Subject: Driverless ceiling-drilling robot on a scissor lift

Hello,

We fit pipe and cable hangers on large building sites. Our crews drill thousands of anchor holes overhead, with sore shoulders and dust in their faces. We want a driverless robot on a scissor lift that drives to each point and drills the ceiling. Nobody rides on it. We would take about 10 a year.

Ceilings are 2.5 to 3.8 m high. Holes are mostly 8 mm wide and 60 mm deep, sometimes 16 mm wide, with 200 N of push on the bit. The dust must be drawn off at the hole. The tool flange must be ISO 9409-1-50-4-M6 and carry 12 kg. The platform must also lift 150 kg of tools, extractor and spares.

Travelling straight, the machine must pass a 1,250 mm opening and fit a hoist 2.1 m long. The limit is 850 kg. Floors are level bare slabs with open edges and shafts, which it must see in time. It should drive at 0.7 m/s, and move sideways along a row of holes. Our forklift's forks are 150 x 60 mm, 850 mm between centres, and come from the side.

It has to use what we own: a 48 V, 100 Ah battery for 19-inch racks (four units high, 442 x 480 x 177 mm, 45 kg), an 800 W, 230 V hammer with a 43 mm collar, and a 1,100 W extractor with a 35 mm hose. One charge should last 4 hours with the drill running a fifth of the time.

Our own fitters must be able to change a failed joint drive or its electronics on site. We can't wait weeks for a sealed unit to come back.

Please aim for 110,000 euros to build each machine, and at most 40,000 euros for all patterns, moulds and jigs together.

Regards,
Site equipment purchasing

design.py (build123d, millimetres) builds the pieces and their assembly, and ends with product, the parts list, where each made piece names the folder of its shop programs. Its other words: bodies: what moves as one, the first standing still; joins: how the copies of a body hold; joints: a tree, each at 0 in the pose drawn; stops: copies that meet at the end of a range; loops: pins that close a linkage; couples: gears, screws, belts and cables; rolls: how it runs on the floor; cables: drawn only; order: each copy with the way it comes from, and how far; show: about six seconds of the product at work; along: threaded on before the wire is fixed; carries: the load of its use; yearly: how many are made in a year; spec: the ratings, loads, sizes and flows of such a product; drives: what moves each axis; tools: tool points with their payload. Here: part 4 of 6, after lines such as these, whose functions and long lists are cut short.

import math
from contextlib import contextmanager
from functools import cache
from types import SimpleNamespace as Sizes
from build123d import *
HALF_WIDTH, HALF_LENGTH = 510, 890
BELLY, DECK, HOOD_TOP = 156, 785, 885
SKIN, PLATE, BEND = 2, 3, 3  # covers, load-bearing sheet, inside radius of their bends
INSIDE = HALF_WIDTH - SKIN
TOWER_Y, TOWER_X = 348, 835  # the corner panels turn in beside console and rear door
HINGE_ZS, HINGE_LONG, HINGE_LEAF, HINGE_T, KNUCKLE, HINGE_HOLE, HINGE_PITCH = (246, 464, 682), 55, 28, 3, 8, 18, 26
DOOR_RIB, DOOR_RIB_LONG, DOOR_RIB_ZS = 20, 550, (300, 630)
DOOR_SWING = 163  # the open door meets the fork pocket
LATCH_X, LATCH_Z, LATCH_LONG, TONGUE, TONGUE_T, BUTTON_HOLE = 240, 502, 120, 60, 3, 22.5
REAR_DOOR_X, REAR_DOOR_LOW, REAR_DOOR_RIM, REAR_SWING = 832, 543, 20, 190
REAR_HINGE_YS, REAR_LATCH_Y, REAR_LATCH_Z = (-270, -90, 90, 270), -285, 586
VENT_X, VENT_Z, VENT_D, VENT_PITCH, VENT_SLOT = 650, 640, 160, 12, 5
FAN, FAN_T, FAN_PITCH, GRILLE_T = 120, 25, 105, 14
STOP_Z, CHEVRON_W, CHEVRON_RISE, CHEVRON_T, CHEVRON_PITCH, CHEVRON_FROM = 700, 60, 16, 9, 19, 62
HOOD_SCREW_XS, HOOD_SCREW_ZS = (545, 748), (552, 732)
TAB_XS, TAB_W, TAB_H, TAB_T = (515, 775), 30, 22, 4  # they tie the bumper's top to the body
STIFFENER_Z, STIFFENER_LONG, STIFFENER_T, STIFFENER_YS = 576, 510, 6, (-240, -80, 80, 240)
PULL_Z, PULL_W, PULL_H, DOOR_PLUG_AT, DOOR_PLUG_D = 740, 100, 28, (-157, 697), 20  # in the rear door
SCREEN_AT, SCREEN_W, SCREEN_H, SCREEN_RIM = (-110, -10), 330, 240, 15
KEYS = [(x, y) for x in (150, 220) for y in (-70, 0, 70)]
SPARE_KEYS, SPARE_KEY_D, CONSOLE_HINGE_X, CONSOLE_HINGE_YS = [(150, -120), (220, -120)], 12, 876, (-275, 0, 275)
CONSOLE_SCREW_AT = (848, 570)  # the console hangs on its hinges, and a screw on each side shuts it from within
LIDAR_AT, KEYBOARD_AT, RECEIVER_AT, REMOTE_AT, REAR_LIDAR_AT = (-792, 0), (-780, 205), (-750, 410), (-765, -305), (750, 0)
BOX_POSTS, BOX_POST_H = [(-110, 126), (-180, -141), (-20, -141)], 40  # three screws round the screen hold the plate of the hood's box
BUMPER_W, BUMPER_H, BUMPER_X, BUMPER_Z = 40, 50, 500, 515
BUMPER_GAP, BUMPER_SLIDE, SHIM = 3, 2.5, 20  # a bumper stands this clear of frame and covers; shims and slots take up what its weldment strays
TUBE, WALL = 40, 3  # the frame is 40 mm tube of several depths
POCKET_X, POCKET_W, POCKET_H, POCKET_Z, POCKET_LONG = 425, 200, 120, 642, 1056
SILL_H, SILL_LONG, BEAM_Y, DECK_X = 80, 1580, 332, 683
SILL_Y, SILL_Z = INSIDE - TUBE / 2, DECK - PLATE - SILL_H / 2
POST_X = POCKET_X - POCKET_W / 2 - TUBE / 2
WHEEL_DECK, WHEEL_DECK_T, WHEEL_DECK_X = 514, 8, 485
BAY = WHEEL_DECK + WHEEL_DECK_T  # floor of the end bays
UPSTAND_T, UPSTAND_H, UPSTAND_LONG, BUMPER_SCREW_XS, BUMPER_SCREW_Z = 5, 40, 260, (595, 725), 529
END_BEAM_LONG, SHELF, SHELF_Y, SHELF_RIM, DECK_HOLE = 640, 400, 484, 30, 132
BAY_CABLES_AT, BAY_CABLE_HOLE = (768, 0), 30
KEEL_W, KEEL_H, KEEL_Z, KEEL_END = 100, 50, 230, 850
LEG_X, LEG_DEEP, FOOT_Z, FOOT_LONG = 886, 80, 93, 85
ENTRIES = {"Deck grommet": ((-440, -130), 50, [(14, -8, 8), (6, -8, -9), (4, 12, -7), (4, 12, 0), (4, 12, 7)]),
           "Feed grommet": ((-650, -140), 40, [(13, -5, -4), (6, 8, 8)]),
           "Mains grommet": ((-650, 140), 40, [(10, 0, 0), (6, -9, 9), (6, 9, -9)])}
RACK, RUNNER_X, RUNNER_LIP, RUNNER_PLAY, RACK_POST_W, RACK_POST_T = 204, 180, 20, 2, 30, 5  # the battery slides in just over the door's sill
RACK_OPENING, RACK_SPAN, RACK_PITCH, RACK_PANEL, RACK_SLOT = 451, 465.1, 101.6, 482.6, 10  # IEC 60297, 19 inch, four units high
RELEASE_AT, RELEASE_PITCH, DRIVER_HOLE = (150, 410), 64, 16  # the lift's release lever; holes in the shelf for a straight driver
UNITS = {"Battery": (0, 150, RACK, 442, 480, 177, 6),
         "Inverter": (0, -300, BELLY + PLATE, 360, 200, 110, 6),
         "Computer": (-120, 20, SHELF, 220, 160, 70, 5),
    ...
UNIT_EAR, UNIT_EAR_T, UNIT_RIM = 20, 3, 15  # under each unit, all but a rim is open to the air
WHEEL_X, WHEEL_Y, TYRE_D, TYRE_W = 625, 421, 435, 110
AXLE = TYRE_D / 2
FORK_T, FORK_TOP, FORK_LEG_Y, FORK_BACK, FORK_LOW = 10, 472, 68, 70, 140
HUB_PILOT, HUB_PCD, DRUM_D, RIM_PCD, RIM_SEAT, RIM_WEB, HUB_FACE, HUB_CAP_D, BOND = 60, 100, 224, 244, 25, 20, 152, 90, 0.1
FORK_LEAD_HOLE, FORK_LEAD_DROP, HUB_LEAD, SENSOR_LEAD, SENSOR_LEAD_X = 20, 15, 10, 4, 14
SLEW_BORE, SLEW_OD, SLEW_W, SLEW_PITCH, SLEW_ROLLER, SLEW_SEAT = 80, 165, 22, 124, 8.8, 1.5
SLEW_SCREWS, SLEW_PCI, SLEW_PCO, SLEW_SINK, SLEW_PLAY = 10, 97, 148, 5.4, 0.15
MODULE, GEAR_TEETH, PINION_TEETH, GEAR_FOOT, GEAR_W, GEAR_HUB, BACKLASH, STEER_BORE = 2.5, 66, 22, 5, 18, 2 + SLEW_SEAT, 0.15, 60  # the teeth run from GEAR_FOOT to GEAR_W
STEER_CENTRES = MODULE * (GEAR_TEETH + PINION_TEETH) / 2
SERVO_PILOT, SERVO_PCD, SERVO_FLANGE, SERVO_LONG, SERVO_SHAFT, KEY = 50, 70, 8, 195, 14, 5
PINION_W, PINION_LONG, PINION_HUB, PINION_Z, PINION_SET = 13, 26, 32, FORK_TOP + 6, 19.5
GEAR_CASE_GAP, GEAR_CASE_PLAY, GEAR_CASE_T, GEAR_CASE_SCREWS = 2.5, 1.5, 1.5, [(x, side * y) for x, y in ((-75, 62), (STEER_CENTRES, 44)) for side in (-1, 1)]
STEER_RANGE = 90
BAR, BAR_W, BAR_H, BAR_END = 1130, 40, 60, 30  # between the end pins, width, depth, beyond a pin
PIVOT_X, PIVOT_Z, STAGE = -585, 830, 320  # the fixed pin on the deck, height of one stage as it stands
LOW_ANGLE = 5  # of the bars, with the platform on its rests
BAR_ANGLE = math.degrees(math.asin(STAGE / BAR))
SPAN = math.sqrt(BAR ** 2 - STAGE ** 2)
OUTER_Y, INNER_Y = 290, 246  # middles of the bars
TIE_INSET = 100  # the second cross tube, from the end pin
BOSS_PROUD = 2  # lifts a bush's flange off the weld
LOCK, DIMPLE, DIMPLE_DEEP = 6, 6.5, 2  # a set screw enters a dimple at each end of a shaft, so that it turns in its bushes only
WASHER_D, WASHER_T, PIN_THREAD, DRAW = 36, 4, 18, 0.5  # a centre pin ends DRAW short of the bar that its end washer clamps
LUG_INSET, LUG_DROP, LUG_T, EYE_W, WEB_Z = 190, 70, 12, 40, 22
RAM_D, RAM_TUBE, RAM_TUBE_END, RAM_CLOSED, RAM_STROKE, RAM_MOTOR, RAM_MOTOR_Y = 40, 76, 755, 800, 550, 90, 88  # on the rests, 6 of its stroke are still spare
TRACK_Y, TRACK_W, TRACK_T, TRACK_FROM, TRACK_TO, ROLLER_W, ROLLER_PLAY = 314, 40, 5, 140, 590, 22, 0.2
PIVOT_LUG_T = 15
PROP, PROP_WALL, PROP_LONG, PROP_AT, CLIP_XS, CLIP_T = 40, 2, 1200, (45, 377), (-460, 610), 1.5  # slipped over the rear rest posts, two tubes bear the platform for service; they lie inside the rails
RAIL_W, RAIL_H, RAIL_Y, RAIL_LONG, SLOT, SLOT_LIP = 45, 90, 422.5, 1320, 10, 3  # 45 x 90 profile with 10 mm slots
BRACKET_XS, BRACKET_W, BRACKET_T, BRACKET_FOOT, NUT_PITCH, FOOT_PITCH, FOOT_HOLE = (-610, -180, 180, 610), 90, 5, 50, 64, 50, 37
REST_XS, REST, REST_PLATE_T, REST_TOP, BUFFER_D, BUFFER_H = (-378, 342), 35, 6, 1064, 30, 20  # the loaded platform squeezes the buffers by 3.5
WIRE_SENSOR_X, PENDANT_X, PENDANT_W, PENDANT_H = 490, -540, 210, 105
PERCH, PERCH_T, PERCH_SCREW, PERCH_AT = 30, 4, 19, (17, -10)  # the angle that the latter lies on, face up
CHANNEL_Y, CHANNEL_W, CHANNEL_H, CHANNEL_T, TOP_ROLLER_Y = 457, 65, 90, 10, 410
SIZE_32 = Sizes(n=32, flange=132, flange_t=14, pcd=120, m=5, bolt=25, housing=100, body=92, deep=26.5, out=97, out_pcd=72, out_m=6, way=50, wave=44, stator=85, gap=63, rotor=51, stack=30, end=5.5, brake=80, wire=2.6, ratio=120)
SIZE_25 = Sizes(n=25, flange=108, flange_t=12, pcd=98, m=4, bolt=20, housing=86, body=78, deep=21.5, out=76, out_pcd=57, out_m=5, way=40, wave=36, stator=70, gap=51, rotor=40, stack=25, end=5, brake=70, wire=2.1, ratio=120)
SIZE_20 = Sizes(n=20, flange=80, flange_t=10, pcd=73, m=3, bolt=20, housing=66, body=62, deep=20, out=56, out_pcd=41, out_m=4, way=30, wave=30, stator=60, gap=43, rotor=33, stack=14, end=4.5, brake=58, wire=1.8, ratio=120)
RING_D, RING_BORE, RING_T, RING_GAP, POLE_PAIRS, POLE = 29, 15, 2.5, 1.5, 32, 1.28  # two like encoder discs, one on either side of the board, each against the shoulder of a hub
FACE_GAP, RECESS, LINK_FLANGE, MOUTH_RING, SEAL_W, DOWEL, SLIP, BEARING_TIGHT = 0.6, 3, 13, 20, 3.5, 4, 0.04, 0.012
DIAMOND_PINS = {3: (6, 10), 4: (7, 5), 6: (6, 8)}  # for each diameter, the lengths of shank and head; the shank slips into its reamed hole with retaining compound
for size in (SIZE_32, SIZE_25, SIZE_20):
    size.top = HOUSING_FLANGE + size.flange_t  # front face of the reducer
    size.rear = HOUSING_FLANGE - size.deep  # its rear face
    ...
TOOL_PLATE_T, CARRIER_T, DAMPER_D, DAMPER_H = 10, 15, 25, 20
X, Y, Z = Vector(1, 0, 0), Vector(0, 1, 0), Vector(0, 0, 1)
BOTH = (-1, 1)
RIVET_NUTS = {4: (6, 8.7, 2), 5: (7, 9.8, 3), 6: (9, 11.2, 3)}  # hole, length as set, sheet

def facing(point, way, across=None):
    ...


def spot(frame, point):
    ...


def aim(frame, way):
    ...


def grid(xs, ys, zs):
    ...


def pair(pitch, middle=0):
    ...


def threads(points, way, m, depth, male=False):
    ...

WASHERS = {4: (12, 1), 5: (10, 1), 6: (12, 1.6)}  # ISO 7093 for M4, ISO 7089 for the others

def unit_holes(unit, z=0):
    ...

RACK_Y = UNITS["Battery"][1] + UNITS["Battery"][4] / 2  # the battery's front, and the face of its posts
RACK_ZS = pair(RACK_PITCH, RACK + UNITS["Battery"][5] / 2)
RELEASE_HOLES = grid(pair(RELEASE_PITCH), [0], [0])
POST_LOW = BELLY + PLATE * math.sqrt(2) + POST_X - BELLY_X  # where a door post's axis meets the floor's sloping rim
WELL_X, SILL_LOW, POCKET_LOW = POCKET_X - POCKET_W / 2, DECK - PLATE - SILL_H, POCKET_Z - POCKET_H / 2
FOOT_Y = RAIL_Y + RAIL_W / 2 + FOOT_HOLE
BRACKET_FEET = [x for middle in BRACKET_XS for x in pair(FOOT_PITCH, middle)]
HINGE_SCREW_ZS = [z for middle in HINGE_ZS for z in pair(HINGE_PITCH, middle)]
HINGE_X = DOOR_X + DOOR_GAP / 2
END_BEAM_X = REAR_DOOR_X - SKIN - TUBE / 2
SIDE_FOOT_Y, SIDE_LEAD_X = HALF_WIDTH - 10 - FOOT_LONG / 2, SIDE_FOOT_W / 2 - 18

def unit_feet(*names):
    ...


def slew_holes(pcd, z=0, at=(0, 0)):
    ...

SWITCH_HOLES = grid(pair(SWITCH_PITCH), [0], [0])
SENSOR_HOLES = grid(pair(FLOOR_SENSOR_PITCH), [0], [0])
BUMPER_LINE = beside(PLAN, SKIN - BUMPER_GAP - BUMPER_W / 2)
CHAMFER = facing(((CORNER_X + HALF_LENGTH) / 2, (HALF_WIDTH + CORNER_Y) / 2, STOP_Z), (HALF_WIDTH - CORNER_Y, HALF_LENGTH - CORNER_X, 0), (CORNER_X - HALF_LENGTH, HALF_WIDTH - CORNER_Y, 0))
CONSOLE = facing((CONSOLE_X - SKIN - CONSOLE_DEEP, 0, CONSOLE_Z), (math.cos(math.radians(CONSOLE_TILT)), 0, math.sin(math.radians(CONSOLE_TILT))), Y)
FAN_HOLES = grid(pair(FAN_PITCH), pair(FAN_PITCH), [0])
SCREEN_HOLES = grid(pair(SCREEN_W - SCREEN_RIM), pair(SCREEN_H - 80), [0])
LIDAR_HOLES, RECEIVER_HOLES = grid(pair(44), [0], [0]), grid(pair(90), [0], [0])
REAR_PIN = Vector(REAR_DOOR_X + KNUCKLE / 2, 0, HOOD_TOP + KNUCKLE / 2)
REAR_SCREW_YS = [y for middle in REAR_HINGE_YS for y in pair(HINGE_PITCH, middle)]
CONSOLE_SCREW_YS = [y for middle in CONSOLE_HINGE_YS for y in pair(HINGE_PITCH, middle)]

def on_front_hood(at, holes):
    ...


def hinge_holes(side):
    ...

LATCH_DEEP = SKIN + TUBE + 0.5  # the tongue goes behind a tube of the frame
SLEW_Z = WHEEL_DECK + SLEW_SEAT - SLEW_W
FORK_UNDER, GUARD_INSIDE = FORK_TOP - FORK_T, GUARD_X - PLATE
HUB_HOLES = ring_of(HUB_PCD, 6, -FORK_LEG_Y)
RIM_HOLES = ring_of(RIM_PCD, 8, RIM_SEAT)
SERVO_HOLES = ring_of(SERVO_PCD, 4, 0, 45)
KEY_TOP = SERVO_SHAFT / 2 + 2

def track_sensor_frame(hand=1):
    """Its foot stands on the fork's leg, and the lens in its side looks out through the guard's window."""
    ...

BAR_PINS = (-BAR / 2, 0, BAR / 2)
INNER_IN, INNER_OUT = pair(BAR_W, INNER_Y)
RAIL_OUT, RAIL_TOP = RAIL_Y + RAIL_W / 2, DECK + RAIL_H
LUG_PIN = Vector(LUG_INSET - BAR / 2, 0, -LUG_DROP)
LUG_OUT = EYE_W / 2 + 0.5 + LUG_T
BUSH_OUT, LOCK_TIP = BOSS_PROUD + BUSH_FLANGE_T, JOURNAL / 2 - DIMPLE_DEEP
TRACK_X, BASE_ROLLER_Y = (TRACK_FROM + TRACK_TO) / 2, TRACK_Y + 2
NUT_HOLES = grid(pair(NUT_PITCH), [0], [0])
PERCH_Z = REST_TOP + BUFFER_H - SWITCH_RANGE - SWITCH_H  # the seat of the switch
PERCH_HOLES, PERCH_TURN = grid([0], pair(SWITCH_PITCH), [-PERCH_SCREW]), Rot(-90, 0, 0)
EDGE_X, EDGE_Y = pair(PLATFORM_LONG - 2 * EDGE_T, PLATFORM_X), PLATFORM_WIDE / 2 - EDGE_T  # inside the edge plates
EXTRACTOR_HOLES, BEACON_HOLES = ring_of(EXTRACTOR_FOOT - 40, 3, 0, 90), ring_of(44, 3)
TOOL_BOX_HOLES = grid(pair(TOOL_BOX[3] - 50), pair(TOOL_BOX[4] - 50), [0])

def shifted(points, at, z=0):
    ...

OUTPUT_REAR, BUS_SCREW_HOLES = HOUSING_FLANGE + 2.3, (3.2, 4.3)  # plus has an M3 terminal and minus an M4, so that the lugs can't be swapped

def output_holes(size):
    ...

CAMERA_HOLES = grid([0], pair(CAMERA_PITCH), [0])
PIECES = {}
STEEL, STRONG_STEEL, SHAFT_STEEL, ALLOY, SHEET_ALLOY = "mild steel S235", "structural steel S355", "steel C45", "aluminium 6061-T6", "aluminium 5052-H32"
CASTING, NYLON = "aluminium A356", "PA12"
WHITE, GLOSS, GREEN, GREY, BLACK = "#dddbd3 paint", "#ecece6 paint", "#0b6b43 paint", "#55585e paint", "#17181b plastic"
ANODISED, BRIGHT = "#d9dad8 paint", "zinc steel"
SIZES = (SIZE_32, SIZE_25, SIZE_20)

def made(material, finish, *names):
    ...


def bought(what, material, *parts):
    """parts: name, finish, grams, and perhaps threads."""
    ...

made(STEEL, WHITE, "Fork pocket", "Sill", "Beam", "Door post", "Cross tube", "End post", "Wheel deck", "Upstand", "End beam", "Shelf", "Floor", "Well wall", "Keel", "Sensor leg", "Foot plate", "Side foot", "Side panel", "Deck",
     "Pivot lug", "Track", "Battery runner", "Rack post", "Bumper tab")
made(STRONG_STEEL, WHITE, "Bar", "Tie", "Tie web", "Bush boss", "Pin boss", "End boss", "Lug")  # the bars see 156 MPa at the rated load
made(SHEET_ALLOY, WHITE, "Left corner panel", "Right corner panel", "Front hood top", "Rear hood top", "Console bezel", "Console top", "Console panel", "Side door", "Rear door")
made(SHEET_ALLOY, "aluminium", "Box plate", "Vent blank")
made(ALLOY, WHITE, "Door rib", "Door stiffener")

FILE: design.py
made(STEEL, GREY, "Right bumper side", "Left bumper side", "Right bumper corner", "Left bumper corner", "Bumper end")
made(STRONG_STEEL, GREEN, "Fork top", "Fork leg")  # the leg sees 195 MPa at a kerb
made(STEEL, GREEN, "Left guard", "Right guard")
made(STEEL, "black paint", "Pendant rest")
made("alloy steel 42CrMo4", "blackened steel", "Steering gear", "Pinion")
made("alloy steel 42CrMo4", "chrome", "Stage shaft", "Centre pin")
made(SHAFT_STEEL, "chrome", "Base pivot", "Platform pivot", "Base axle", "Top axle", "Ram pin")
made(SHAFT_STEEL, "steel", "Tool flange", *(f"Rotor shaft {size.n}" for size in SIZES))
made(STEEL, BRIGHT, "End washer")
made(ALLOY, "aluminium", "Rim", "Cleat", "Corner angle", "Hanger", "Arm plate", "Tool plate", "Carrier", "Service prop", "Motor hub", "Output hub", *(f"{name} {size.n}" for name in ("Housing", "Shield", "Board seat") for size in SIZES))
made(ALLOY, ANODISED, "Rail bracket", "Left pivot bracket", "Right pivot bracket", "Rest plate", "Rest post", "Switch post", "Switch bracket", "Platform top", "Right channel", "Left channel", "Side plate", "End plate", "Mast", "Mast foot", "Feeler plate")
made("aluminium 6063-T6", ANODISED, "Rail")
made(ALLOY, GLOSS, "Arm base")
made(CASTING, GLOSS, "Shoulder", "Upper arm", "Elbow", "Forearm", "Wrist")
made(NYLON, GLOSS, "Shoulder cover", "Upper arm root cover", "Upper arm top cover", "Elbow cover", "Forearm cover", "Wrist cover", "Light sleeve")
made(NYLON, "#f08a24 paint", "Stop guard")
made(NYLON, "#2a2a2c plastic", "Shroud", "Gear case", "Lead comb")
made("acetal (POM)", "white plastic", "Base roller", "Top roller")
made("stainless steel 304", "stainless steel", "Running strip", "Hammer stay", *(f"Liner {size.n}" for size in SIZES))
made("FR4", "green", "Driver board")

RING_THREAD = threads([(0, 0, 0)], -Z, 22, 13, True)
bought("ring nut M22 x 1.5", "PA6", ("Ring nut", "grey plastic", 4, threads([(0, 0, 0)], Z, 22, 6)))
for m, (hole, long, sheet) in RIVET_NUTS.items():
    bought(f"blind rivet nut M{m}, small countersunk head, sheet 0.5-3, steel", "steel", (f"Rivet nut M{m}", BRIGHT, {4: 1.1, 5: 1.6, 6: 3.4}[m], threads([(0, 0, -4.2)], -Z, m, long - 4.2)))
    PIECES[f"Rivet nut M{m}"]["set"] = True
bought("large washer ISO7093 M4, 12 x 1, zinc steel", "mild steel", ("Washer M4", BRIGHT, 0.77))
PIECES["Washer M5"], PIECES["Washer M6"] = {"bought": "ISO7089 M5"}, {"bought": "ISO7089 M6"}
bought("slotted shim 20 x 20, peelable, 1 to 5 thick as needed", "stainless steel", ("Shim", "stainless steel", 7))
bought("M5 ring lug for 2.5 mm2, as crimped", "copper", ("Earth lug", "tin", 0.9))
bought("nylon tie 4.8 wide, as drawn tight round a bar", "PA6", ("Cable tie", BLACK, 1.7))
# The plugs' ribs are drawn as they sit, pressed flat
bought("ribbed plug for tube 60 x 40 x 3", "HDPE", ("Bar plug", "#dddbd3 plastic", 7))
bought("ribbed plug for tube 50 x 40 x 3", "HDPE", ("Bumper plug", "#55585e plastic", 6))
bought("ribbed plug for tube 50 x 50 x 3", "HDPE", ("Mast plug", BLACK, 7))
for name, (_, hole, leads) in ENTRIES.items():
    bought(f"rubber membrane cable entry for a {hole} mm hole, sealing on each cable", "rubber", (name, "black rubber", round(hole / 4)))
bought("rubber blind grommet for a 20 mm hole", "rubber", ("Door plug", "#c9cac6 rubber", 2))
bought("rubber blind grommet for a 12 mm hole", "rubber", ("Console plug", "black rubber", 1))
bought("self-adhesive door seal", "rubber EPDM", ("Door seal", "black rubber", 12))
bought("self-adhesive closed-cell EPDM foam strip 12 x 3", "foam", ("Deck seal", "black rubber", 5))
for name in ("Shoulder", "Upper arm root", "Upper arm top", "Elbow", "Forearm", "Wrist"):
    bought(f"self-adhesive closed-cell EPDM foam strip 3 x 3, as laid round the {name.lower()} cover", "foam", (f"{name} gasket", "black rubber", 0.5))
bought("snap-in flush pull 100 x 28", "ABS", ("Door pull", BLACK, 15))
bought("self-adhesive spring clip for 40 mm square tube", "PA6", ("Prop clip", BLACK, 5))
bought("screw-on cable saddle, 38 x 15 clear", "PA6", ("Cable saddle", BLACK, 6))
bought("rubber grommet for a 50 mm hole", "rubber", ("Platform grommet", "black rubber", 10))
bought("rubber grommet for a 30 mm hole", "rubber", ("Bay grommet", "black rubber", 7))
bought("rubber grommet for a 20 mm hole", "rubber", ("Fork grommet", "black rubber", 4))
bought("rubber grommet, blind, for an 80 mm hole", "rubber", ("Hatch grommet", "black rubber", 25))
bought("rubber cord grip for a 60 mm hole, slit, for a 10 and a 4 mm cable", "rubber", ("Steering grommet", "black rubber", 33))
bought("rubber grommet for a 12 mm hole", "rubber", ("Floor grommet", "black rubber", 1))
bought("rubber blind plug for a 10 mm hole", "rubber", ("Flange bush", "black rubber", 0.4))
bought("rubber cable bush for a 7 mm hole", "rubber", ("Light bush", "black rubber", 0.2))
for name, what, finish, grams in (
        ("Battery", "lithium iron phosphate rack battery 48 V 100 Ah with protection, thermistor and fuse", "#2b3a55 paint", 45000),
        ("Inverter", "sine inverter 48 V to 230 V 3 kW with earth-leakage breaker", "#30589c paint", 7500),
        ("Computer", "fanless industrial computer 24 V 60 W with CAN and five Ethernet ports", "#303236 paint", 2200),
        ("Lift driver", "servo driver 48 V 25 A, 40 A peak, with brake output, and two-channel inputs for safe torque off and safe direction", "#303236 paint", 700),
        ("Arm controller", "robot arm controller 48 V 40 A, 80 A peak, with brake chopper, terminated CAN master, and a two-channel stop input that cuts its output", "#b9bcc0 paint", 6000),
        ("Power box", "power box 48 V 150 A: isolator, main fuse, a fuse for each branch, two contactors, charging socket, 24 V 20 A converter", "#b9bcc0 paint", 4500),
        ("Bay module", "remote I/O module 24 V with safe inputs, Ethernet switch and CAN gateway", "#e8c21a plastic", 450),
        ("Hood box", "I/O distributor 24 V with Ethernet switch and one plug for its trunk", "#e8c21a plastic", 250),
        ("Safety controller", "two-channel safety controller 24 V with delayed outputs", "#e8c21a plastic", 500),
        ("Tilt sensor", "two-axis safety inclinometer 24 V", "#303236 paint", 200),
        ("Wheel driver", "two-axis servo driver 48 V, 15 A and 6 A, twice that peak, with brake outputs, CAN, and two-channel inputs for safe torque off and safely limited speed", "#303236 paint", 700)):
    bought(what, "aluminium", (name, finish, grams))
bought("hexagon stand-off M4 x 40, tapped at both ends", "steel", ("Box post", BRIGHT, 11, threads([(0, 0, 0)], Z, 4, 10) + threads([(0, 0, BOX_POST_H)], -Z, 4, 10)))
bought("spring-return hand lever for a Bowden cable", "aluminium", ("Release lever", "#c8231c paint", 180))
bought("optical floor sensor 24 V 1 W", "ABS", ("Floor sensor", "#2f5f9e plastic", 60, threads(SENSOR_HOLES, Z, 4, 10)))
bought("time-of-flight obstacle sensor 24 V 3 W", "ABS", ("Obstacle sensor", BLACK, 150, threads(SENSOR_HOLES, Z, 4, 10)))
bought("time-of-flight safety sensor 24 V 3 W, which signals a floor that lies higher or lower than taught", "ABS", ("Track sensor", BLACK, 150, threads(SENSOR_HOLES, Z, 4, 10)))
bought("touch panel 12 inch, 24 V 15 W", "aluminium", ("Screen case", "#74777c paint", 1500, threads(SCREEN_HOLES, Z, 4, 8)), ("Screen glass", "#c9d4f2 plastic", 300))
bought("push button 22 mm, 1 NO, 24 V", "PA6", ("Push button", "#3a3c44 plastic", 30, RING_THREAD))
bought("emergency stop button 22 mm, round 40 mm head, twist release, 2 NC", "PA6", ("Stop body", BLACK, 42, RING_THREAD), ("Stop head", "#c8231c plastic", 14))
bought("self-adhesive LED signal panel 24 V 2 W", "PC", ("Lamp", "#56606c plastic", 40))
bought("axial fan 120 x 25, 24 V 3 W", "PBT", ("Fan", BLACK, 150))
bought("louvred filter cover for a 120 mm fan", "ABS", ("Grille", "#cfcec8 plastic", 70, threads(FAN_HOLES, Z, 4, 11)))
bought("lidar, 16 lines, 24 V 8 W", "aluminium", ("Lidar body", "aluminium", 600, threads(LIDAR_HOLES, Z, 4, 10)), ("Lidar window", "#17406e plastic", 230))
bought("radio remote receiver 24 V 4 W with safety relays", "ABS", ("Receiver", BLACK, 350, threads(RECEIVER_HOLES, Z, 4, 10)))
bought("wireless keyboard", "ABS", ("Keyboard", "#c4c6cc plastic", 350))
bought("radio remote control with two sticks, stop button and strap", "ABS", ("Remote case", "#e3a321 plastic", 900), ("Remote top", BLACK, 490), ("Remote cap", BLACK, 5), ("Strap", "#15161c fabric", 90))
bought("surface hinge 55 x 56, zinc die-cast", "zinc", ("Fixed leaf", "#9a9c9e paint", 40), ("Moving leaf", "#9a9c9e paint", 35))
bought("torque hinge 55 x 56, 2.5 N m, with stop", "zinc", ("Stay leaf", "#2a2c30 paint", 45), ("Lid leaf", "#2a2c30 paint", 35))
bought("quarter-turn handle latch 22 mm with detents and adjustable grip", "zinc", ("Latch body", "chrome", 110, threads([(0, 0, 0)], -Z, 22, 14, True)), ("Latch handle", "chrome", 120, threads([(0, 0, -LATCH_DEEP - TONGUE_T + 0.3)], Z, 4, 11)))
bought("latch tongue 60 with 7 mm square", "steel", ("Latch tongue", BRIGHT, 30))
bought("bolted crossed roller bearing 80 x 165 x 22, static 50.9 kN", "bearing steel", ("Slew outer ring", "ground steel", 1479), ("Slew inner ring", "ground steel", 1121, threads(slew_holes(SLEW_PCI), Z, 5, SLEW_W)))
bought("planetary servo gear motor 48 V 200 W, 100 to 1, 55 N m, with brake and absolute encoder", "steel", ("Servo case", "#26282c paint", 2300), ("Servo shaft", "steel", 125))
bought("hub gear motor 48 V 500 W, planetary 50 to 1, 100 N m, with brake and safety encoder", "steel", ("Hub stator", "#26282c paint", 5500, threads(HUB_HOLES, Z, 8, 15)), ("Hub drum", "#1b1c20 paint", 3300), ("Hub cap", "chrome", 200))
bought("polyurethane tread 435 x 110", "polyurethane", ("Tyre", "#e6d9a4 plastic", 9800))
bought("flanged composite bush 25 x 28 x 21.5, flange 35, PTFE-lined steel, 28 kN swinging", "steel", ("Bush", "#6f7072 paint", 24))
bought("electric ball screw actuator 48 V 750 W, 20 kN, stroke 550, with encoder, safety nut, lined eyes, centrifugal speed limiter, and brake with cable release", "steel", ("Ram barrel", "#c9cac6 paint", 13500), ("Ram rod", "chrome", 4500))
bought("double slot nut M6, pitch 64, for 10 mm slots", "steel", ("Slot nut", BRIGHT, 48, threads(NUT_HOLES, -Z, 6, 5)))
bought("hexagon stand-off M6 x 75, male and female", "steel", ("Standoff", BRIGHT, 48, threads([(0, 0, 0)], -Z, 6, 10, True) + threads([(0, 0, EDGE_Y - CHANNEL_Y)], -Z, 6, 14)))
bought("rubber buffer 30 x 20 with stud M8 x 20", "rubber", ("Buffer", "black rubber", 30, threads([(0, 0, 0)], -Z, 8, 20, True)))
bought("draw-wire height sensor 2.5 m, 24 V", "aluminium", ("Wire sensor", "#17695c paint", 450))
bought("flat inductive proximity switch 24 V, 8 mm on any metal", "PBT", ("End switch", "#e8c21a plastic", 15))
bought("whisker limit switch 24 V, 2 NC", "zinc", ("Feeler switch", "#45474b paint", 190))
bought("dust extractor 230 V 1100 W, class II, 15 l", "PP", ("Extractor", "#10233a plastic", 6000, threads(EXTRACTOR_HOLES, Z, 6, 14)), ("Extractor band", "#c8231c plastic", 150))
bought("switch box 230 V 16 A with two relay-switched outlets, cord grips, 24 V I/O module, Ethernet switch with one powered port, and terminals for the safety cable", "PC", ("Tool box", "#7b828a plastic", 3800, threads(TOOL_BOX_HOLES, Z, 5, 12)))
bought("signal tower 24 V 5 W, three tiers", "PC", ("Beacon", "#e9e9ea plastic", 350, threads(BEACON_HOLES, Z, 5, 12)), ("Beacon lens", "#c02634 plastic", 50))
bought("flexible addressable LED band 12 V 3 W", "silicone", ("Light band", "white plastic", 35))
for size, torque, hold, grams in ((SIZE_32, 3.1, 4, (1100, 750, 250, 560, 230, 380)), (SIZE_25, 1.7, 2, (620, 400, 130, 330, 130, 290)), (SIZE_20, 0.7, 1, (300, 190, 60, 140, 55, 180))):
    n = size.n
    bought(f"strain wave reducer with output bearing, size {n}, {size.ratio} to 1, hollow", "steel", (f"Reducer case {n}", "blackened steel", grams[0]),
           (f"Reducer output {n}", "steel", grams[1], threads(output_holes(size), -Z, size.out_m, size.face + RECESS - OUTPUT_REAR - 0.5)), (f"Wave generator {n}", "steel", grams[2]))
    bought(f"frameless torque motor {size.stator} x {size.stack}, 48 V, {torque} N m", "steel", (f"Stator {n}", "copper", grams[3]), (f"Rotor {n}", "steel", grams[4]))
    bought(f"thin spring-applied brake {hold} N m, 24 V, bore 20", "steel", (f"Brake magnet {n}", "blackened steel", grams[5]), (f"Brake hub {n}", "steel", 35))
    bought(f"thin rotary lip seal {size.out} x {size.out + 2 * SEAL_W:g} x {SEAL_W}, greased", "rubber NBR", (f"Seal {n}", "black rubber", round(size.out / 30)))
PIECES["Bearing outer ring"], PIECES["Bearing inner ring"] = {"bought": "BEARING 6804"}, {"bought": "BEARING 6804"}
bought("ball bearing 6701, 12 x 18 x 4, shielded", "bearing steel", ("Steady outer ring", "ground steel", 2), ("Steady inner ring", "ground steel", 1.1))
for name in ("Motor", "Output"):
    bought(f"nonius encoder disc 29 x 15 x 2.5 for the {name.lower()}, {POLE_PAIRS} and {POLE_PAIRS - 1} pole pairs on a steel back, poles {POLE}", "steel", (f"{name} ring", "#3b3b3d plastic", 8))
for d, (long, head) in DIAMOND_PINS.items():
    bought(f"diamond locating pin, hardened, shank {d - SLIP:g} x {long}, head {d - SLIP:g} x {head}", "steel", (f"Diamond pin {d}", "ground steel", {3: 0.7, 4: 1, 6: 2.4}[d]))
bought("spacer tube 4.5 x 3.2 x 10", "steel", ("Comb spacer", BRIGHT, 0.6))
bought("rubber buffer mount 25 x 20 M6, stud 18 mm and tapped hole", "rubber", ("Damper", "black rubber", 28, threads([(0, 0, 0)], -Z, 6, 18, True) + threads([(0, 0, DAMPER_H)], -Z, 6, 6)))
bought("SDS-plus rotary hammer, motor 230 V 800 W, class II, 900 rpm, slip clutch, 43 mm collar, with 8 mm bit", "steel", ("Hammer body", "#7d1c22 plastic", 2300), ("Hammer grip", "#141a26 plastic", 350), ("Chuck", BLACK, 350), ("Bit", "steel", 65))
bought("self-adhesive rubber pad 30 x 40 x 3", "rubber", ("Stay pad", "black rubber", 4))
bought("screw-on cuff for a 35 mm suction hose", "rubber", ("Hose cuff", "black rubber", 70))
bought("nylon tie 4.8 wide, as drawn tight round cuff and stay", "PA6", ("Hose tie", BLACK, 1.5))
for name in ("Prop clip", "Hose tie"):
    PIECES[name]["flexible"] = True
bought("soft dust bellows 64, 141 long, at most 5 N when pressed to 71", "rubber", ("Bellows", "#8c2226 rubber", 65))
bought("stereo camera 5 W, powered over Ethernet", "aluminium", ("Camera", "#9a9da0 paint", 280, threads(CAMERA_HOLES, -Z, 4, 8)), ("Camera lens", BLACK, 60))
bought("ball handle 36 on a stem, M6", "bakelite", ("Knob", BLACK, 60, threads([(0, 0, 0)], -Z, 6, 12, True)))


# Where each copy goes, on which body, and in what order

AT, BODIES, JOINS, ORDER, JOINTS, LOOPS, COUPLES, DRIVES, STOPS = {}, {"chassis": []}, [], [], [], [], [], [], []
bench = Sizes(frame=Location(), body="chassis", steps=ORDER)
HERE, TURNED = Location(), Rot(0, 0, 180)


def world(point):
    return [round(v, 3) for v in spot(bench.frame, point)]


def heading(way):
    return [round(v, 5) + 0 for v in aim(bench.frame, way)]


@contextmanager
def within(frame=HERE, body=None):
    before = bench.frame, bench.body
    bench.frame, bench.body = bench.frame * frame, body or bench.body
    yield
    bench.frame, bench.body = before


def place(name, *places, body=None):
    names = []
    for at in places or [HERE]:
        AT.setdefault(name, []).append(bench.frame * at)
        names.append(f"{name}-{len(AT[name])}")
    BODIES.setdefault(body or bench.body, []).extend(names)
    return names


def step(names, *moves):
    """The moves lead from its place outward."""
    way = {"from": heading(moves[0].normalized()), "travel": round(moves[0].length)} if len(moves) == 1 else {"path": [heading(move) for move in moves]} if moves else {}
    bench.steps.append({"put": names, **way})
    return names


def put(name, places=HERE, *moves, body=None):
    return step(place(name, *(places if isinstance(places, list) else [places]), body=body), *moves)


@contextmanager
def group(name, *moves):
    """Built aside, then put in as one."""
    outer, bench.steps = bench.steps, []
    yield
    outer.append({"group": name, "steps": bench.steps})
    bench.steps = outer
    step([f"@{name}"], *moves)


def join(kind, these, those):
    JOINS.extend([a, b, kind] for a in these for b in those)


def join_each(kind, these, those):
    JOINS.extend([a, b, kind] for a, b in zip(these, those))


def screws(kind, m, length, points, way, *on):
    """Driven along way, from the faces at the points; on is the rest of their way out. All go in with medium thread locker, but for the earth screws."""
    name = f"{kind} screw M{m}x{length}"
    PIECES[name] = {"bought": f"{dict(Cap='ISO4762', Button='ISO7380', Countersunk='ISO10642', Set='ISO4026')[kind]} M{m}x{length}"}
    return put(name, [facing(p, -way) for p in points], -way * (length + 10), *on)


def washed_screws(kind, m, length, points, way, *on):
    put(f"Washer M{m}", [facing(p, -way) for p in points], -way * 10, *on)
    screws(kind, m, length, [Vector(p) - way * WASHERS[m][1] for p in points], way, *on)


def rivet_nuts(m, points, way, sheets, *on):
    """Set along way, after coating; sheets holds one for all, or one for each."""
    nuts = put(f"Rivet nut M{m}", [facing(p, -way) for p in points], -way * 20, *on)
    join_each("crimp", sheets * len(nuts), nuts)


def lock_nuts(m, points, way):
    PIECES[f"Lock nut M{m}"] = {"bought": f"ISO7040 M{m}"}
    return put(f"Lock nut M{m}", [facing(p, way) for p in points], way * 30)


def dowels(d, length, points, way):
    PIECES[f"Dowel {d}x{length}"] = {"bought": f"ISO2338 {d}x{length}"}
    return put(f"Dowel {d}x{length}", [facing(p, way) for p in points], way * (length + 10))


def bond_pin(holder, d, points, way, frame=HERE):
    """A diamond pin, its head along way; it leaves room toward the frame's axis, and bears across that line."""
    with within(frame):
        join("glue", holder, put(f"Diamond pin {d}", [facing(p, way, (p[0], p[1], 0)) for p in points], way * 30))


def joint(name, kind, on, moves, at, axis, span=None, **more):
    JOINTS.append({"name": name, "type": kind, "on": on, "moves": moves, "at": world(at), "axis": heading(axis), **({"range": list(span)} if span else {}), **more})


def drive(name, by, rated, peak, speed, brake=True):
    DRIVES.append({"joint": name, "by": by, "rated": rated, "peak": peak, "speed": speed, "brake": brake})


def lifted(points, z):
    return [(p[0], p[1], z) for p in points]


ACROSS, UPRIGHT = Rot(0, 0, 90), Rot(0, 90, 0)
ENDS, SIDES = {"front": TURNED, "rear": HERE}, {"left": HERE, "right": TURNED}  # drawn at +x, and at -y
WALL_OF = lambda y: facing((0, -y, 0), -Y, X)  # for a sheet drawn in x and height


def weld_frame():
    """MIG, in a jig; coated as one."""
    pockets = put("Fork pocket", [Pos(x, 0, POCKET_Z) * ACROSS for x in pair(2 * POCKET_X)])
    sills = put("Sill", [side * Pos(0, -SILL_Y, SILL_Z) * TURNED for side in SIDES.values()], Z * 100)
    beams = put("Beam", [Pos(0, y, SILL_Z) for y in pair(2 * BEAM_Y)], Z * 100)
    join("weld", pockets, sills + beams)
    posts = []
    for end, pocket in zip(ENDS.values(), pockets):
        with within(end):
            posts += put("Door post", [Pos(POST_X, y, POST_LOW) for y in pair(2 * SILL_Y)], -Z * 600)
            join("weld", posts[-2:], [pocket])
            join_each("weld", posts[-2:], sills if end is HERE else sills[::-1])
    join("weld", put("Shelf", Pos(0, 0, SHELF), -Z * 300), posts)
    floor = put("Floor", Pos(0, 0, BELLY), -Z * 100)
    join("weld", floor, posts)
    for side, hand in zip(BOTH, (TURNED, HERE)):
        runner = put("Battery runner", Pos(0, UNITS["Battery"][1] - RACK_POST_T / 2) * hand, Y * 700)
        post = put("Rack post", facing((side * RACK_OPENING / 2, RACK_Y - RACK_POST_T / 2, 0), -Y * side, X * side), Y * 200)
        join("weld", floor, runner + post)
        join("weld", ["Shelf-1"], post)
    wheel_decks, panels = [], []
    for k, (end, pocket) in enumerate(zip(ENDS.values(), pockets)):
        with within(end):
            cross = put("Cross tube", Pos(WHEEL_DECK_X + TUBE / 2, 0, (BAY + POCKET_LOW) / 2) * ACROSS, X * 400)
            stilts = put("End post", [Pos(DECK_X - TUBE / 2, y, (BAY + SILL_LOW) / 2) * UPRIGHT for y in pair(2 * BEAM_Y)], X * 200)
            join("weld", cross, [pocket])
            join_each("weld", stilts, beams if end is HERE else beams[::-1])
            plate = put("Wheel deck", Pos(0, 0, WHEEL_DECK), X * 450)
            join("weld", plate, cross + stilts)
            for side in BOTH:
                join("weld", plate, put("Upstand", facing((sum(BUMPER_SCREW_XS) / 2, side * (INSIDE - UPSTAND_T), BAY), Y * side, -X * side), Y * side * 50))
            join("weld", plate, put("End beam", Pos(END_BEAM_X, 0, BAY + TUBE / 2) * ACROSS, X * 120))
            wall = put("Well wall", HERE, X * 620)
            join("weld", wall, plate + posts[2 * k:2 * k + 2])
            keel = put("Keel", Pos((KEEL_END + WELL_X + SKIN) / 2, 0, KEEL_Z), X * 600)
            leg = put("Sensor leg", HERE, X * 120)
            join("weld", keel, wall + leg)
            join("weld", leg, plate + put("Foot plate", Pos(LEG_X - LEG_DEEP + FOOT_LONG / 2 - 5, 0, FOOT_Z), -Z * 50))
            wheel_decks += plate
    for side, sill, own in zip(SIDES.values(), sills, ((1, 2), (0, 3))):
        with within(side):
            join("weld", floor, put("Side foot", Pos(0, -SIDE_FOOT_Y, FOOT_Z), -Y * 120))
            panels += put("Side panel", WALL_OF(INSIDE), -Y * 60)
            join("weld", panels[-1:], [sill, *floor, *(posts[k] for k in own)])
    deck = put("Deck", Pos(0, 0, DECK - PLATE), Z * 50)
    join("weld", deck, sills + beams)
    for side in BOTH:
        join("weld", deck, put("Pivot lug", facing((PIVOT_X, side * TRACK_Y + (side + 1) * PIVOT_LUG_T / 2, PIVOT_Z), -Y, X), Z * 100))
        track = put("Track", Pos(TRACK_X, side * (TRACK_Y + TRACK_W), PIVOT_Z) * (HERE if side > 0 else TURNED), Z * 120)
        join("weld", deck, track)
        join("glue", track, put("Running strip", Pos(TRACK_X, side * (BASE_ROLLER_Y + ROLLER_W / 2), DECK + TRACK_T), -Y * side * 50))
    rivet_nuts(6, grid(BRACKET_FEET, pair(2 * FOOT_Y), [DECK]), -Z, deck)
    for side, sill, panel in zip(SIDES.values(), sills, panels):
        with within(side):
            rivet_nuts(5, grid([end * x for end in BOTH for x in HOOD_SCREW_XS], [-INSIDE], HOOD_SCREW_ZS[1:]), Y, [sill])
            rivet_nuts(4, grid([-HINGE_X - HINGE_HOLE], [-HALF_WIDTH], HINGE_SCREW_ZS) + grid(pair(2 * TAB_XS[0]), [-HALF_WIDTH], HOOD_SCREW_ZS[:1]), Y, [panel])
    for end, plate in zip(ENDS.values(), wheel_decks):
        with within(end):
            join("snap", [plate], put("Bay grommet", Pos(*BAY_CABLES_AT, BAY), Z * 60, X * 300))
    return deck


WHEELS, STEERING = [], []


def fit_wheel_unit(name, end, side):
    hand, fork, wheel, pinion = end * side, f"{name} fork", f"{name} wheel", f"{name} pinion"
    servo = Pos(hand * STEER_CENTRES, 0, BAY)
    with within(Pos(end * WHEEL_X, side * WHEEL_Y) * (HERE if side > 0 else TURNED)):
        step(place("Slew outer ring", Pos(0, 0, SLEW_Z)) + place("Slew inner ring", Pos(0, 0, SLEW_Z), body=fork), -Z * 450)
        screws("Cap", 5, 25, slew_holes(SLEW_PCO, SLEW_Z + SLEW_SINK), Z)
        keyed = servo * Rot(0, 0, 90 - 90 * hand + 180 / PINION_TEETH)
        motor = step(place("Servo case", servo) + place("Servo shaft", keyed, body=pinion), Z * 420)
        screws("Cap", 5, 16, [spot(servo, p) for p in lifted(SERVO_HOLES, SERVO_FLANGE)], -Z)
        with within(keyed * Pos(0, 0, PINION_Z - BAY), pinion):
            small = put("Pinion", HERE, -Z * 450)
            screws("Set", 5, 8, [(KEY_TOP + 8, 0, PINION_SET)], -X, X * 10, -Z * 450)
        with within(Pos(0, 0, WHEEL_DECK) * (HERE if hand > 0 else TURNED)):
            put("Gear case", HERE, -Z * 450)
            screws("Cap", 5, 10, lifted(GEAR_CASE_SCREWS, -PLATE), Z)
        with within(body=fork):
            large = put("Steering gear", Pos(0, 0, FORK_TOP), -Z * 450)
            join("press", large, put("Steering grommet", Pos(0, 0, FORK_TOP + GEAR_W + GEAR_HUB + 4) * (HERE if hand > 0 else TURNED), -Z * 450))
            with group(fork, -Z * 450):
                top = put("Fork top", Pos(0, 0, FORK_UNDER) if hand > 0 else Pos(0, 0, FORK_TOP) * Rot(0, 180, 0))
                leg = put("Fork leg", facing((0, -FORK_LEG_Y - (1 - hand) * FORK_T / 2, 0), -Y * hand, X * hand), -Z * 50)
                join("weld", top, leg)
                join("weld", put("Left guard" if hand > 0 else "Right guard", HERE, X * hand * 280), top + leg)
                join("snap", leg, put("Fork grommet", facing((0, -FORK_LEG_Y - FORK_T, FORK_UNDER - FORK_LEAD_DROP), -Y), -Y * 30))
                with within(track_sensor_frame(hand)):
                    put("Track sensor", HERE, Z * 10, -X * hand * 120)
                    screws("Button", 4, 16, lifted(SENSOR_HOLES, -FORK_T), Z)
            screws("Cap", 5, 45, slew_holes(SLEW_PCI, FORK_UNDER), Z)
            axle = facing((0, 0, AXLE), Y, X)
            with group(wheel, Y * 7, -Z * 400), within(axle, wheel):
                hub = step(place("Hub stator", body=fork) + place("Hub drum") + place("Hub cap"))
                with group(f"{name} tyre", Z * 150):
                    rim = put("Rim")
                    tyre = put("Tyre", HERE, -Z * 130)
                    join("glue", rim, tyre)  # the tread is cast on the primed rim by the wheel maker
                screws("Cap", 6, 20, lifted(RIM_HOLES, RIM_SEAT - 10), Z)
            screws("Cap", 8, 20, [spot(axle, p) for p in lifted(HUB_HOLES, -FORK_LEG_Y - FORK_T)], Y)
        joint(f"{name} steering", "hinge", "chassis", fork, (0, 0, SLEW_Z + SLEW_W / 2), Z, pair(2 * STEER_RANGE))
        joint(pinion, "hinge", "chassis", pinion, servo.position, Z)
        joint(wheel, "hinge", fork, wheel, (0, 0, AXLE), Y * side)
    COUPLES.append({"follows": pinion, "drive": f"{name} steering", "ratio": -GEAR_TEETH / PINION_TEETH, "between": small + large})
    drive(f"{name} steering", motor, 150, 240, 45)
    drive(wheel, hub[:2], 100, 200, 210)
    WHEELS.append([wheel, *tyre])
    STEERING.append(f"{name} steering")


def fit_unit(name, *moves, side=1):
    x, y, z, *_, m = UNITS[name]
    with within(Pos(x, side * y, z)):
        if z != BAY:
            rivet_nuts(m, unit_holes(UNITS[name]), -Z, ["Shelf-1" if z == SHELF else "Floor-1"], *moves)
        put(name, HERE, *moves)
        screws("Cap", m, 16 if z != BAY else 10, unit_holes(UNITS[name], UNIT_EAR_T), -Z, *moves)


def fit_battery():
    """It slides in from the right door."""
    put("Battery", Pos(UNITS["Battery"][:3]), Y * 700)
    washed_screws("Cap", 6, 12, grid(pair(RACK_SPAN), [RACK_Y + UNIT_EAR_T], RACK_ZS), -Y)


def fit_release_lever():
    with within(Pos(*RELEASE_AT, SHELF)):
        rivet_nuts(5, RELEASE_HOLES, -Z, ["Shelf-1"], Y * 200)
        put("Release lever", HERE, Z * 10, Y * 200)
        screws("Cap", 5, 16, lifted(RELEASE_HOLES, UNIT_EAR_T), -Z)


def fit_sensor(name, frame, *moves):
    put(name, frame, *moves)
    screws("Button", 4, 10, [spot(frame, p) for p in lifted(SENSOR_HOLES, -PLATE)], aim(frame, Z))


def fit_shims(xs, y, z, move):
    """Slid into the gap beside a face of the body, each to lie astride its screw."""
    side = math.copysign(1, y)
    put("Shim", [facing((x, y, z), Y * side, -X * side) for x in xs], move)


def fit_tab_screw(m, length, x, side):
    fit_shims([x], side * HALF_WIDTH, HOOD_SCREW_ZS[0], X * math.copysign(40, x - WHEEL_X))
    washed_screws("Button", m, length, [(x, side * (HALF_WIDTH + BUMPER_GAP + TAB_T), HOOD_SCREW_ZS[0])], -Y * side)


def fit_bumper(end):
    with group(f"{end} bumper", X * 450):
        tubes = []
        for name, a, b in zip(("Right bumper side", "Right bumper corner", "Bumper end", "Left bumper corner", "Left bumper side"), BUMPER_LINE, BUMPER_LINE[1:]):
            tubes += put(name, facing((*a, BUMPER_Z), Z, Vector(*b) - Vector(*a)), *[Z * 80] * bool(tubes))
        join_each("weld", tubes, tubes[1:])
        for side, tube in zip(BOTH, tubes[::4]):
            join("weld", [tube], put("Bumper tab", [facing((x, side * (HALF_WIDTH + BUMPER_GAP), BUMPER_Z + BUMPER_H / 2), Y * side, -X * side) for x in TAB_XS], Z * 40))
        join_each("press", put("Bumper plug", [facing((*p, BUMPER_Z), -X, Y) for p in (BUMPER_LINE[0], BUMPER_LINE[-1])], -X * 30), tubes[::4])
        for side, tube in zip(BOTH, tubes[::4]):
            rivet_nuts(6, grid(BUMPER_SCREW_XS, [side * (INSIDE + BUMPER_GAP)], [BUMPER_SCREW_Z]), Y * side, [tube])
    for side in BOTH:
        fit_shims(BUMPER_SCREW_XS, side * INSIDE, BUMPER_SCREW_Z, Z * 40)
        washed_screws("Cap", 6, 20, grid(BUMPER_SCREW_XS, [side * (INSIDE - UPSTAND_T)], [BUMPER_SCREW_Z]), Y * side, Z * 60, X * 450)
        fit_tab_screw(4, 20, TAB_XS[0], side)

def fit_latch(name, door, frame, span):
    """z looks out of the door, and the handle lies along -y."""
    with within(frame):
        latch = step(place("Latch body") + place("Latch handle", body=name), Z * 70)
        put("Ring nut", Pos(0, 0, -SKIN - 6), -Z * 50)
        joint(name, "hinge", door, name, (0, 0, 0), Z, span, holds_by=latch)


def fit_tongue(name, frame, *on):
    with within(frame, name):
        put("Latch tongue", HERE, -Z * 20, *on)
        washed_screws("Button", 4, 10, [(0, 0, -LATCH_DEEP - TONGUE_T)], Z, *on)


def fit_hood_box():
    """Behind the screen; every lead of the front hood ends in it."""
    back = -SKIN - BOX_POST_H
    put("Box post", [Pos(*post, back) for post in BOX_POSTS], -Z * 60)
    screws("Button", 4, 10, shifted(BOX_POSTS, (0, 0)), -Z)
    with within(Pos(0, 0, back - SKIN)):
        plate = put("Box plate", HERE, -Z * 60)
        screws("Button", 4, 10, shifted(BOX_POSTS, (0, 0)), Z)
        rivet_nuts(4, unit_feet("Hood box"), Z, plate)
        put("Hood box", Pos(UNITS["Hood box"][:3]) * Rot(180, 0, 0), -Z * 60)
        screws("Button", 4, 12, lifted(unit_feet("Hood box"), -UNIT_EAR_T), Z)


def fit_console(top, corners):
    x, z = CONSOLE_SCREW_AT
    for side, corner in zip((1, -1), corners):
        rivet_nuts(4, [(x, side * TOWER_Y, z)], Y * side, [corner])
    rivet_nuts(4, grid([CONSOLE_HINGE_X - HINGE_HOLE], CONSOLE_SCREW_YS, [HOOD_TOP]), -Z, top)
    with group("console", X * 150):
        bezel = put("Console bezel")
        panel, lid = put("Console panel", HERE, -X * 100), put("Console top", HERE, Z * 30)
        join("weld", bezel, panel + lid)
        rivet_nuts(4, grid([CONSOLE_HINGE_X + HINGE_HOLE], CONSOLE_SCREW_YS, [HOOD_TOP]), -Z, lid)
        with within(CONSOLE):
            with within(Pos(*SCREEN_AT)):
                JOINS.append([*step(place("Screen case") + place("Screen glass"), Z * 120), "glue"])
                screws("Button", 4, 8, lifted(SCREEN_HOLES, -SKIN), Z)
            put("Push button", [Pos(*key) for key in KEYS], Z * 120)
            put("Ring nut", [Pos(*key, -SKIN - 6) for key in KEYS], -Z * 50)
            join("snap", panel, put("Console plug", [Pos(*key) for key in SPARE_KEYS], Z * 120))
            fit_hood_box()
    pins = [facing((CONSOLE_HINGE_X, y, HOOD_TOP + KNUCKLE / 2), Y, X) for y in CONSOLE_HINGE_YS]
    for pin in pins:
        step(place("Fixed leaf", pin) + place("Moving leaf", pin), Z * 40)
    screws("Button", 4, 12, [spot(pin, p) for pin in pins for side in BOTH for p in hinge_holes(side)], -Z)
    for side in BOTH:
        screws("Button", 4, 12, [(x, side * (TOWER_Y - SKIN), z)], Y * side)


def fit_lidar(at):
    with within(Pos(*at, HOOD_TOP)):
        step(place("Lidar body") + place("Lidar window"), Z * 50)
        screws("Button", 4, 10, lifted(LIDAR_HOLES, -SKIN), Z)


def fit_hood(end):
    with group(f"{end} hood", X * 420):
        corners = put("Left corner panel") + put("Right corner panel", HERE, -Y * 50)
        top = put(f"{end.capitalize()} hood top", HERE, Z * 150)
        join("weld", top, corners)  # TIG, ground flush
        if end == "front":
            fit_console(top, corners)
            with within(TURNED):
                fit_lidar(LIDAR_AT)
                put("Receiver", Pos(*RECEIVER_AT, HOOD_TOP), Z * 50)
            screws("Button", 4, 10, on_front_hood(RECEIVER_AT, RECEIVER_HOLES), Z)
        else:
            rivet_nuts(4, grid([REAR_PIN.X - HINGE_HOLE], REAR_SCREW_YS, [HOOD_TOP]), -Z, top)
            fit_lidar(REAR_LIDAR_AT)
        for side, corner in zip((1, -1), corners):
            with within(facing((VENT_X, side * HALF_WIDTH, VENT_Z), Y * side, -X * side)):
                put("Grille", HERE, Z * 40)
                put("Vent blank", Pos(0, 0, -2 * SKIN), -Z * 60)
                put("Fan", Pos(0, 0, -2 * SKIN - FAN_T), -Z * 60)
                screws("Cap", 4, 35, lifted(FAN_HOLES, -2 * SKIN - FAN_T), Z)
            with within(chamfer_frame(side)):
                join("glue", [corner], put("Lamp", [Pos(0, v, -SKIN) for v in pair(2 * LAMP_V)], -Z * 20, -Y * 400))
                put("Stop guard", HERE, Z * 50)
                step(place("Stop body", Pos(0, 0, PLATE)) + place("Stop head", Pos(0, 0, PLATE)), Z * 100)
                put("Ring nut", Pos(0, 0, -SKIN - 6), -Z * 60)
    for side in BOTH:
        for z, length in zip(HOOD_SCREW_ZS, (8, 12)):
            screws("Button", 5, length, grid(HOOD_SCREW_XS, [side * HALF_WIDTH], [z]), -Y * side)
        fit_tab_screw(5, 16, TAB_XS[1], side)
    return top


LAMP_V = CHEVRON_FROM + (3 * CHEVRON_PITCH + CHEVRON_RISE + CHEVRON_T) / 2


def chamfer_frame(side):
    (x, y, z), (u, v, _) = CHAMFER.position, aim(CHAMFER, Z)
    return facing((x, side * y, z), (u, side * v, 0), (-side * v, u, 0))


def fit_side_door(side):
    door, pins = f"{side} door", [Pos(-HINGE_X, -HALF_WIDTH - KNUCKLE / 2, z) for z in HINGE_ZS]
    join("glue", [f"Side panel-{list(SIDES).index(side) + 1}"], put("Door seal", WALL_OF(INSIDE), -Y * 20))
    with within(body=door):
        latch = WALL_OF(HALF_WIDTH) * Pos(LATCH_X, LATCH_Z)
        with group(door, -Y * 80):
            sheet = put("Side door", WALL_OF(INSIDE))
            join("weld", sheet, put("Door rib", [Pos(0, DOOR_RIB / 2 - INSIDE, z) for z in DOOR_RIB_ZS], Y * 40))
            rivet_nuts(4, grid([HINGE_HOLE - HINGE_X], [-HALF_WIDTH], HINGE_SCREW_ZS), Y, sheet)
            fit_latch(f"{side} latch", door, latch, (-90, 0))
        fit_tongue(f"{side} latch", latch, Y * (SILL_Z - LATCH_Z), X * 800)
        for pin in pins:
            step(place("Fixed leaf", pin, body="chassis") + place("Moving leaf", pin), -Y * 40)
        screws("Button", 4, 12, [spot(pin, p) for pin in pins for p in hinge_holes(1)], Y)
    screws("Button", 4, 12, [spot(pin, p) for pin in pins for p in hinge_holes(-1)], Y)
    joint(door, "hinge", "chassis", door, pins[1].position, -Z, (0, DOOR_SWING), after={f"{side} latch": -90}, holds_by="hand")


def fit_rear_door():
    swing = Pos(REAR_PIN) * Rot(0, -REAR_SWING, 0) * Pos(-REAR_PIN)
    pins = [facing(REAR_PIN + Y * y, Y, X) for y in REAR_HINGE_YS]
    turned = Rot(0, 0, 90 - REAR_SWING)
    with group("rear door", Z * 80), within(body="rear door"):
        with within(swing):
            sheet = put("Rear door")
            rivet_nuts(4, grid([REAR_DOOR_X], REAR_SCREW_YS, [REAR_PIN.Z - HINGE_HOLE]), -X, sheet)
            put("Door stiffener", facing((REAR_DOOR_X - SKIN, 0, STIFFENER_Z), X, Y), -X * 40)
            screws("Button", 4, 8, grid([REAR_DOOR_X], STIFFENER_YS, [STIFFENER_Z]), -X)
            join("snap", sheet, put("Door pull", facing((REAR_DOOR_X, 0, PULL_Z), X, Y), X * 40) + put("Door plug", facing((REAR_DOOR_X, *DOOR_PLUG_AT), X), X * 20))
            latch = facing((REAR_DOOR_X, REAR_LATCH_Y, REAR_LATCH_Z), X, -Y)
            fit_latch("rear latch", "rear door", latch, (-90, 0))
            fit_tongue("rear latch", latch * Rot(0, 0, 90))
        for pin in pins:
            stay = step(place("Stay leaf", pin, body="chassis") + place("Lid leaf", pin * turned), aim(swing, X) * 40)
    with within(body="rear door"):
        screws("Button", 4, 12, [spot(pin * turned, p) for pin in pins for p in hinge_holes(1)], -aim(swing, X))
    screws("Button", 4, 12, [spot(pin, p) for pin in pins for p in hinge_holes(-1)], -Z)
    joint("rear door", "hinge", "chassis", "rear door", REAR_PIN, -Y, (-REAR_SWING, 0), after={"rear latch": -90}, holds_by=stay)


def fit_switch(frame):
    with within(frame):
        put("End switch", HERE, Z * 30)
        screws("Cap", 3, 8, lifted(SWITCH_HOLES, 3.5), -Z)


def fit_rail(side):
    y, out = side * RAIL_Y, side * RAIL_OUT
    tops = [*REST_XS, WIRE_SENSOR_X if side < 0 else PENDANT_X]
    with group(f"{'left' if side < 0 else 'right'} rail", Z * 150):
        put("Rail", Pos(0, y, PIVOT_Z))
        put("Slot nut", [facing((x, out - side * SLOT_LIP, z), Y * side, X) for x in BRACKET_XS for z in pair(RAIL_W, PIVOT_Z)] + [Pos(x, y, RAIL_TOP - SLOT_LIP) for x in tops], X * 1400)
        for x in BRACKET_XS:
            name = "Rail bracket" if x != BRACKET_XS[0] else "Left pivot bracket" if side < 0 else "Right pivot bracket"
            put(name, Pos(x, out, DECK) * (HERE if side > 0 else TURNED), Y * side * 60)
        screws("Cap", 6, 16, grid([x for middle in BRACKET_XS for x in pair(NUT_PITCH, middle)], [out + side * BRACKET_T], pair(RAIL_W, PIVOT_Z)), -Y * side)
        for x in REST_XS:
            with group(f"rest {len(AT.get('Rest plate', [])) + 1}", Z * 50), within(Pos(x, y, RAIL_TOP)):
                put("Rest plate")
                switched = (x, side) == (REST_XS[0], 1)
                put("Switch post" if switched else "Rest post", Pos(0, 0, REST_PLATE_T), Z * 50)
                if switched:
                    with within(Pos(REST / 2, 0, PERCH_Z - RAIL_TOP)):
                        put("Switch bracket", PERCH_TURN, X * 30)
                        screws("Cap", 3, 10, [Vector(p) + X * PERCH_T for p in PERCH_HOLES], -X)
                        fit_switch(Pos(*PERCH_AT) * TURNED)
                screws("Countersunk", 6, 20, [(0, 0, 0)], Z)
                put("Buffer", Pos(0, 0, REST_TOP - RAIL_TOP), Z * 40)
        put("Wire sensor" if side < 0 else "Pendant rest", Pos(tops[2], y, RAIL_TOP), Z * 50)
        screws("Cap", 6, 16, [(x, y, RAIL_TOP + REST_PLATE_T) for middle in tops[:3 if side < 0 else 2] for x in pair(NUT_PITCH, middle)], -Z)
        if side > 0:
            screws("Cap", 6, 12, grid(pair(NUT_PITCH, PENDANT_X), [y], [RAIL_TOP + PLATE]), -Z)
    screws("Cap", 6, 16, grid(BRACKET_FEET, [side * FOOT_Y], [DECK + BRACKET_T]), -Z)


def fit_prop(side, deck):
    x, y = PROP_AT
    clips = put("Prop clip", [Pos(at, side * y, DECK) for at in CLIP_XS], Z * 120)
    join("glue", deck, clips)
    join("clamp", clips, put("Service prop", Pos(x, side * y, DECK + CLIP_T + PROP / 2), Z * 120))


def stage_frame(k, inner):
    return Pos(PIVOT_X + SPAN / 2, 0, PIVOT_Z + (k + 0.5) * STAGE) * Rot(0, BAR_ANGLE if inner else -BAR_ANGLE, 0)


INNER, OUTER = [stage_frame(k, True) for k in range(3)], [stage_frame(k, False) for k in range(3)]
RAM_FROM, RAM_TO = spot(INNER[0], LUG_PIN), spot(INNER[2] * Rot(0, 180, 0), LUG_PIN)
RAM_WAY = (RAM_TO - RAM_FROM).normalized()
BARREL = facing(RAM_FROM, RAM_WAY, Y.cross(RAM_WAY))
RAM_LOW = (Z * 2 * BAR * math.sin(math.radians(LOW_ANGLE)) - 2 * spot(Rot(0, LOW_ANGLE, 0), LUG_PIN)).length  # between its eyes, with the platform on its rests
LIFT_RANGE = [round(length - (RAM_TO - RAM_FROM).length, 2) for length in (RAM_LOW, RAM_CLOSED + RAM_STROKE)]


def weld_bar(y, kinds, *moves):
    bar, out = put("Bar", Pos(0, y), *moves), Y * math.copysign(1, y)
    bosses = [put(kind, facing(Vector(s, y, 0) - out * BAR_W / 2, out, X * math.copysign(1, s)), out * 60)[0] for kind, s in zip(kinds, BAR_PINS)]
    join("weld", bar, bosses)
    return bar, bosses


def press_bushes(y, bosses):
    out = Y * math.copysign(1, y)
    for boss, s in zip(bosses, BAR_PINS):
        if boss.startswith("Bush"):
            join("press", [boss], put("Bush", facing(Vector(s, y, 0) + out * (BAR_W / 2 + BOSS_PROUD), out), out * 40))


def plug_bar(y, bar):
    for end in BOTH:
        join("press", bar, put("Bar plug", facing((end * (BAR / 2 + BAR_END), y, 0), X * end, Y), X * end * 20))


def lock_shaft(at, lock, out, length, *on):
    """A set screw into each of its two dimples, which look along out."""
    screws("Set", LOCK, length, [Vector(at) + Y * y + out * (LOCK_TIP + length) for y in pair(2 * lock)], -out, *on)


def fit_inner_frame(k, *moves):
    with group(f"inner frame {k + 1}", *moves), within(INNER[k], f"inner {k + 1}"):
        far = weld_bar(INNER_Y, ["Bush boss"] * 3)
        ties = put("Tie", [Pos(end * (BAR / 2 - inset)) * ACROSS for end in BOTH for inset in (0, TIE_INSET)], Z * 100)
        near = weld_bar(-INNER_Y, ["Bush boss"] * 3, -Y * 60)
        join("weld", far[0] + near[0], ties)
        if k != 1:
            with within(Rot(0, 90 * k, 0)):
                lugs = put("Lug", [facing(LUG_PIN + Y * y, -Y, X) for y in pair(2 * LUG_OUT - LUG_T)], -Z * 160)
                join("weld", ties[k:k + 2], lugs)
                for up in BOTH:
                    webs = put("Tie web", [Pos((TIE_INSET - BAR) / 2, y, up * (WEB_Z + PLATE / 2)) for y in pair(INNER_IN + LUG_OUT)], Z * up * 100)
                    join("weld", ties[k:k + 2], webs)
                    join_each("weld", webs * 2, lugs + near[0] + far[0])
        for y, (bar, bosses) in ((INNER_Y, far), (-INNER_Y, near)):
            press_bushes(y, bosses)
            plug_bar(y, bar)
        for side in BOTH:
            put("Centre pin", facing((0, 0, 0), Y * side), -Y * side * 110, Z * 80, body=f"outer {k + 1}")
        for end, outer in ((-1, k + 1), (1, k - 1)):
            if 0 <= outer < 3:
                put("Stage shaft", INNER[k].inverse() * OUTER[outer] * facing((end * BAR / 2, 0, 0), Y, X * end), Y * 620, body=f"outer {outer + 1}")


def fit_outer_bar(k, side):
    kinds = ["End boss" if k else "Bush boss", "Pin boss", "End boss" if k < 2 else "Bush boss"]
    with group(f"{'left' if side < 0 else 'right'} outer bar {k + 1}", Y * side * 80), within(OUTER[k], f"outer {k + 1}"):
        bar, bosses = weld_bar(side * OUTER_Y, kinds)
        press_bushes(side * OUTER_Y, bosses)
    return bar


def fit_end_washers(points, half):
    for side in BOTH:
        put("End washer", [facing((x, side * half, z), Y * side) for x, z in points], Y * side * 20)
        screws("Button", 8, 20, [(x, side * (half + WASHER_T), z) for x, z in points], -Y * side)


def fit_axle(name, y):
    put(f"{name} axle", facing((BAR / 2, 0, 0), Y), Y * (2 * y + 80))
    for side in BOTH:
        put(f"{name} roller", facing((BAR / 2, side * y, 0), Y * side), Y * side * 150)
    fit_end_washers([(BAR / 2, 0)], y + ROLLER_W + ROLLER_PLAY)
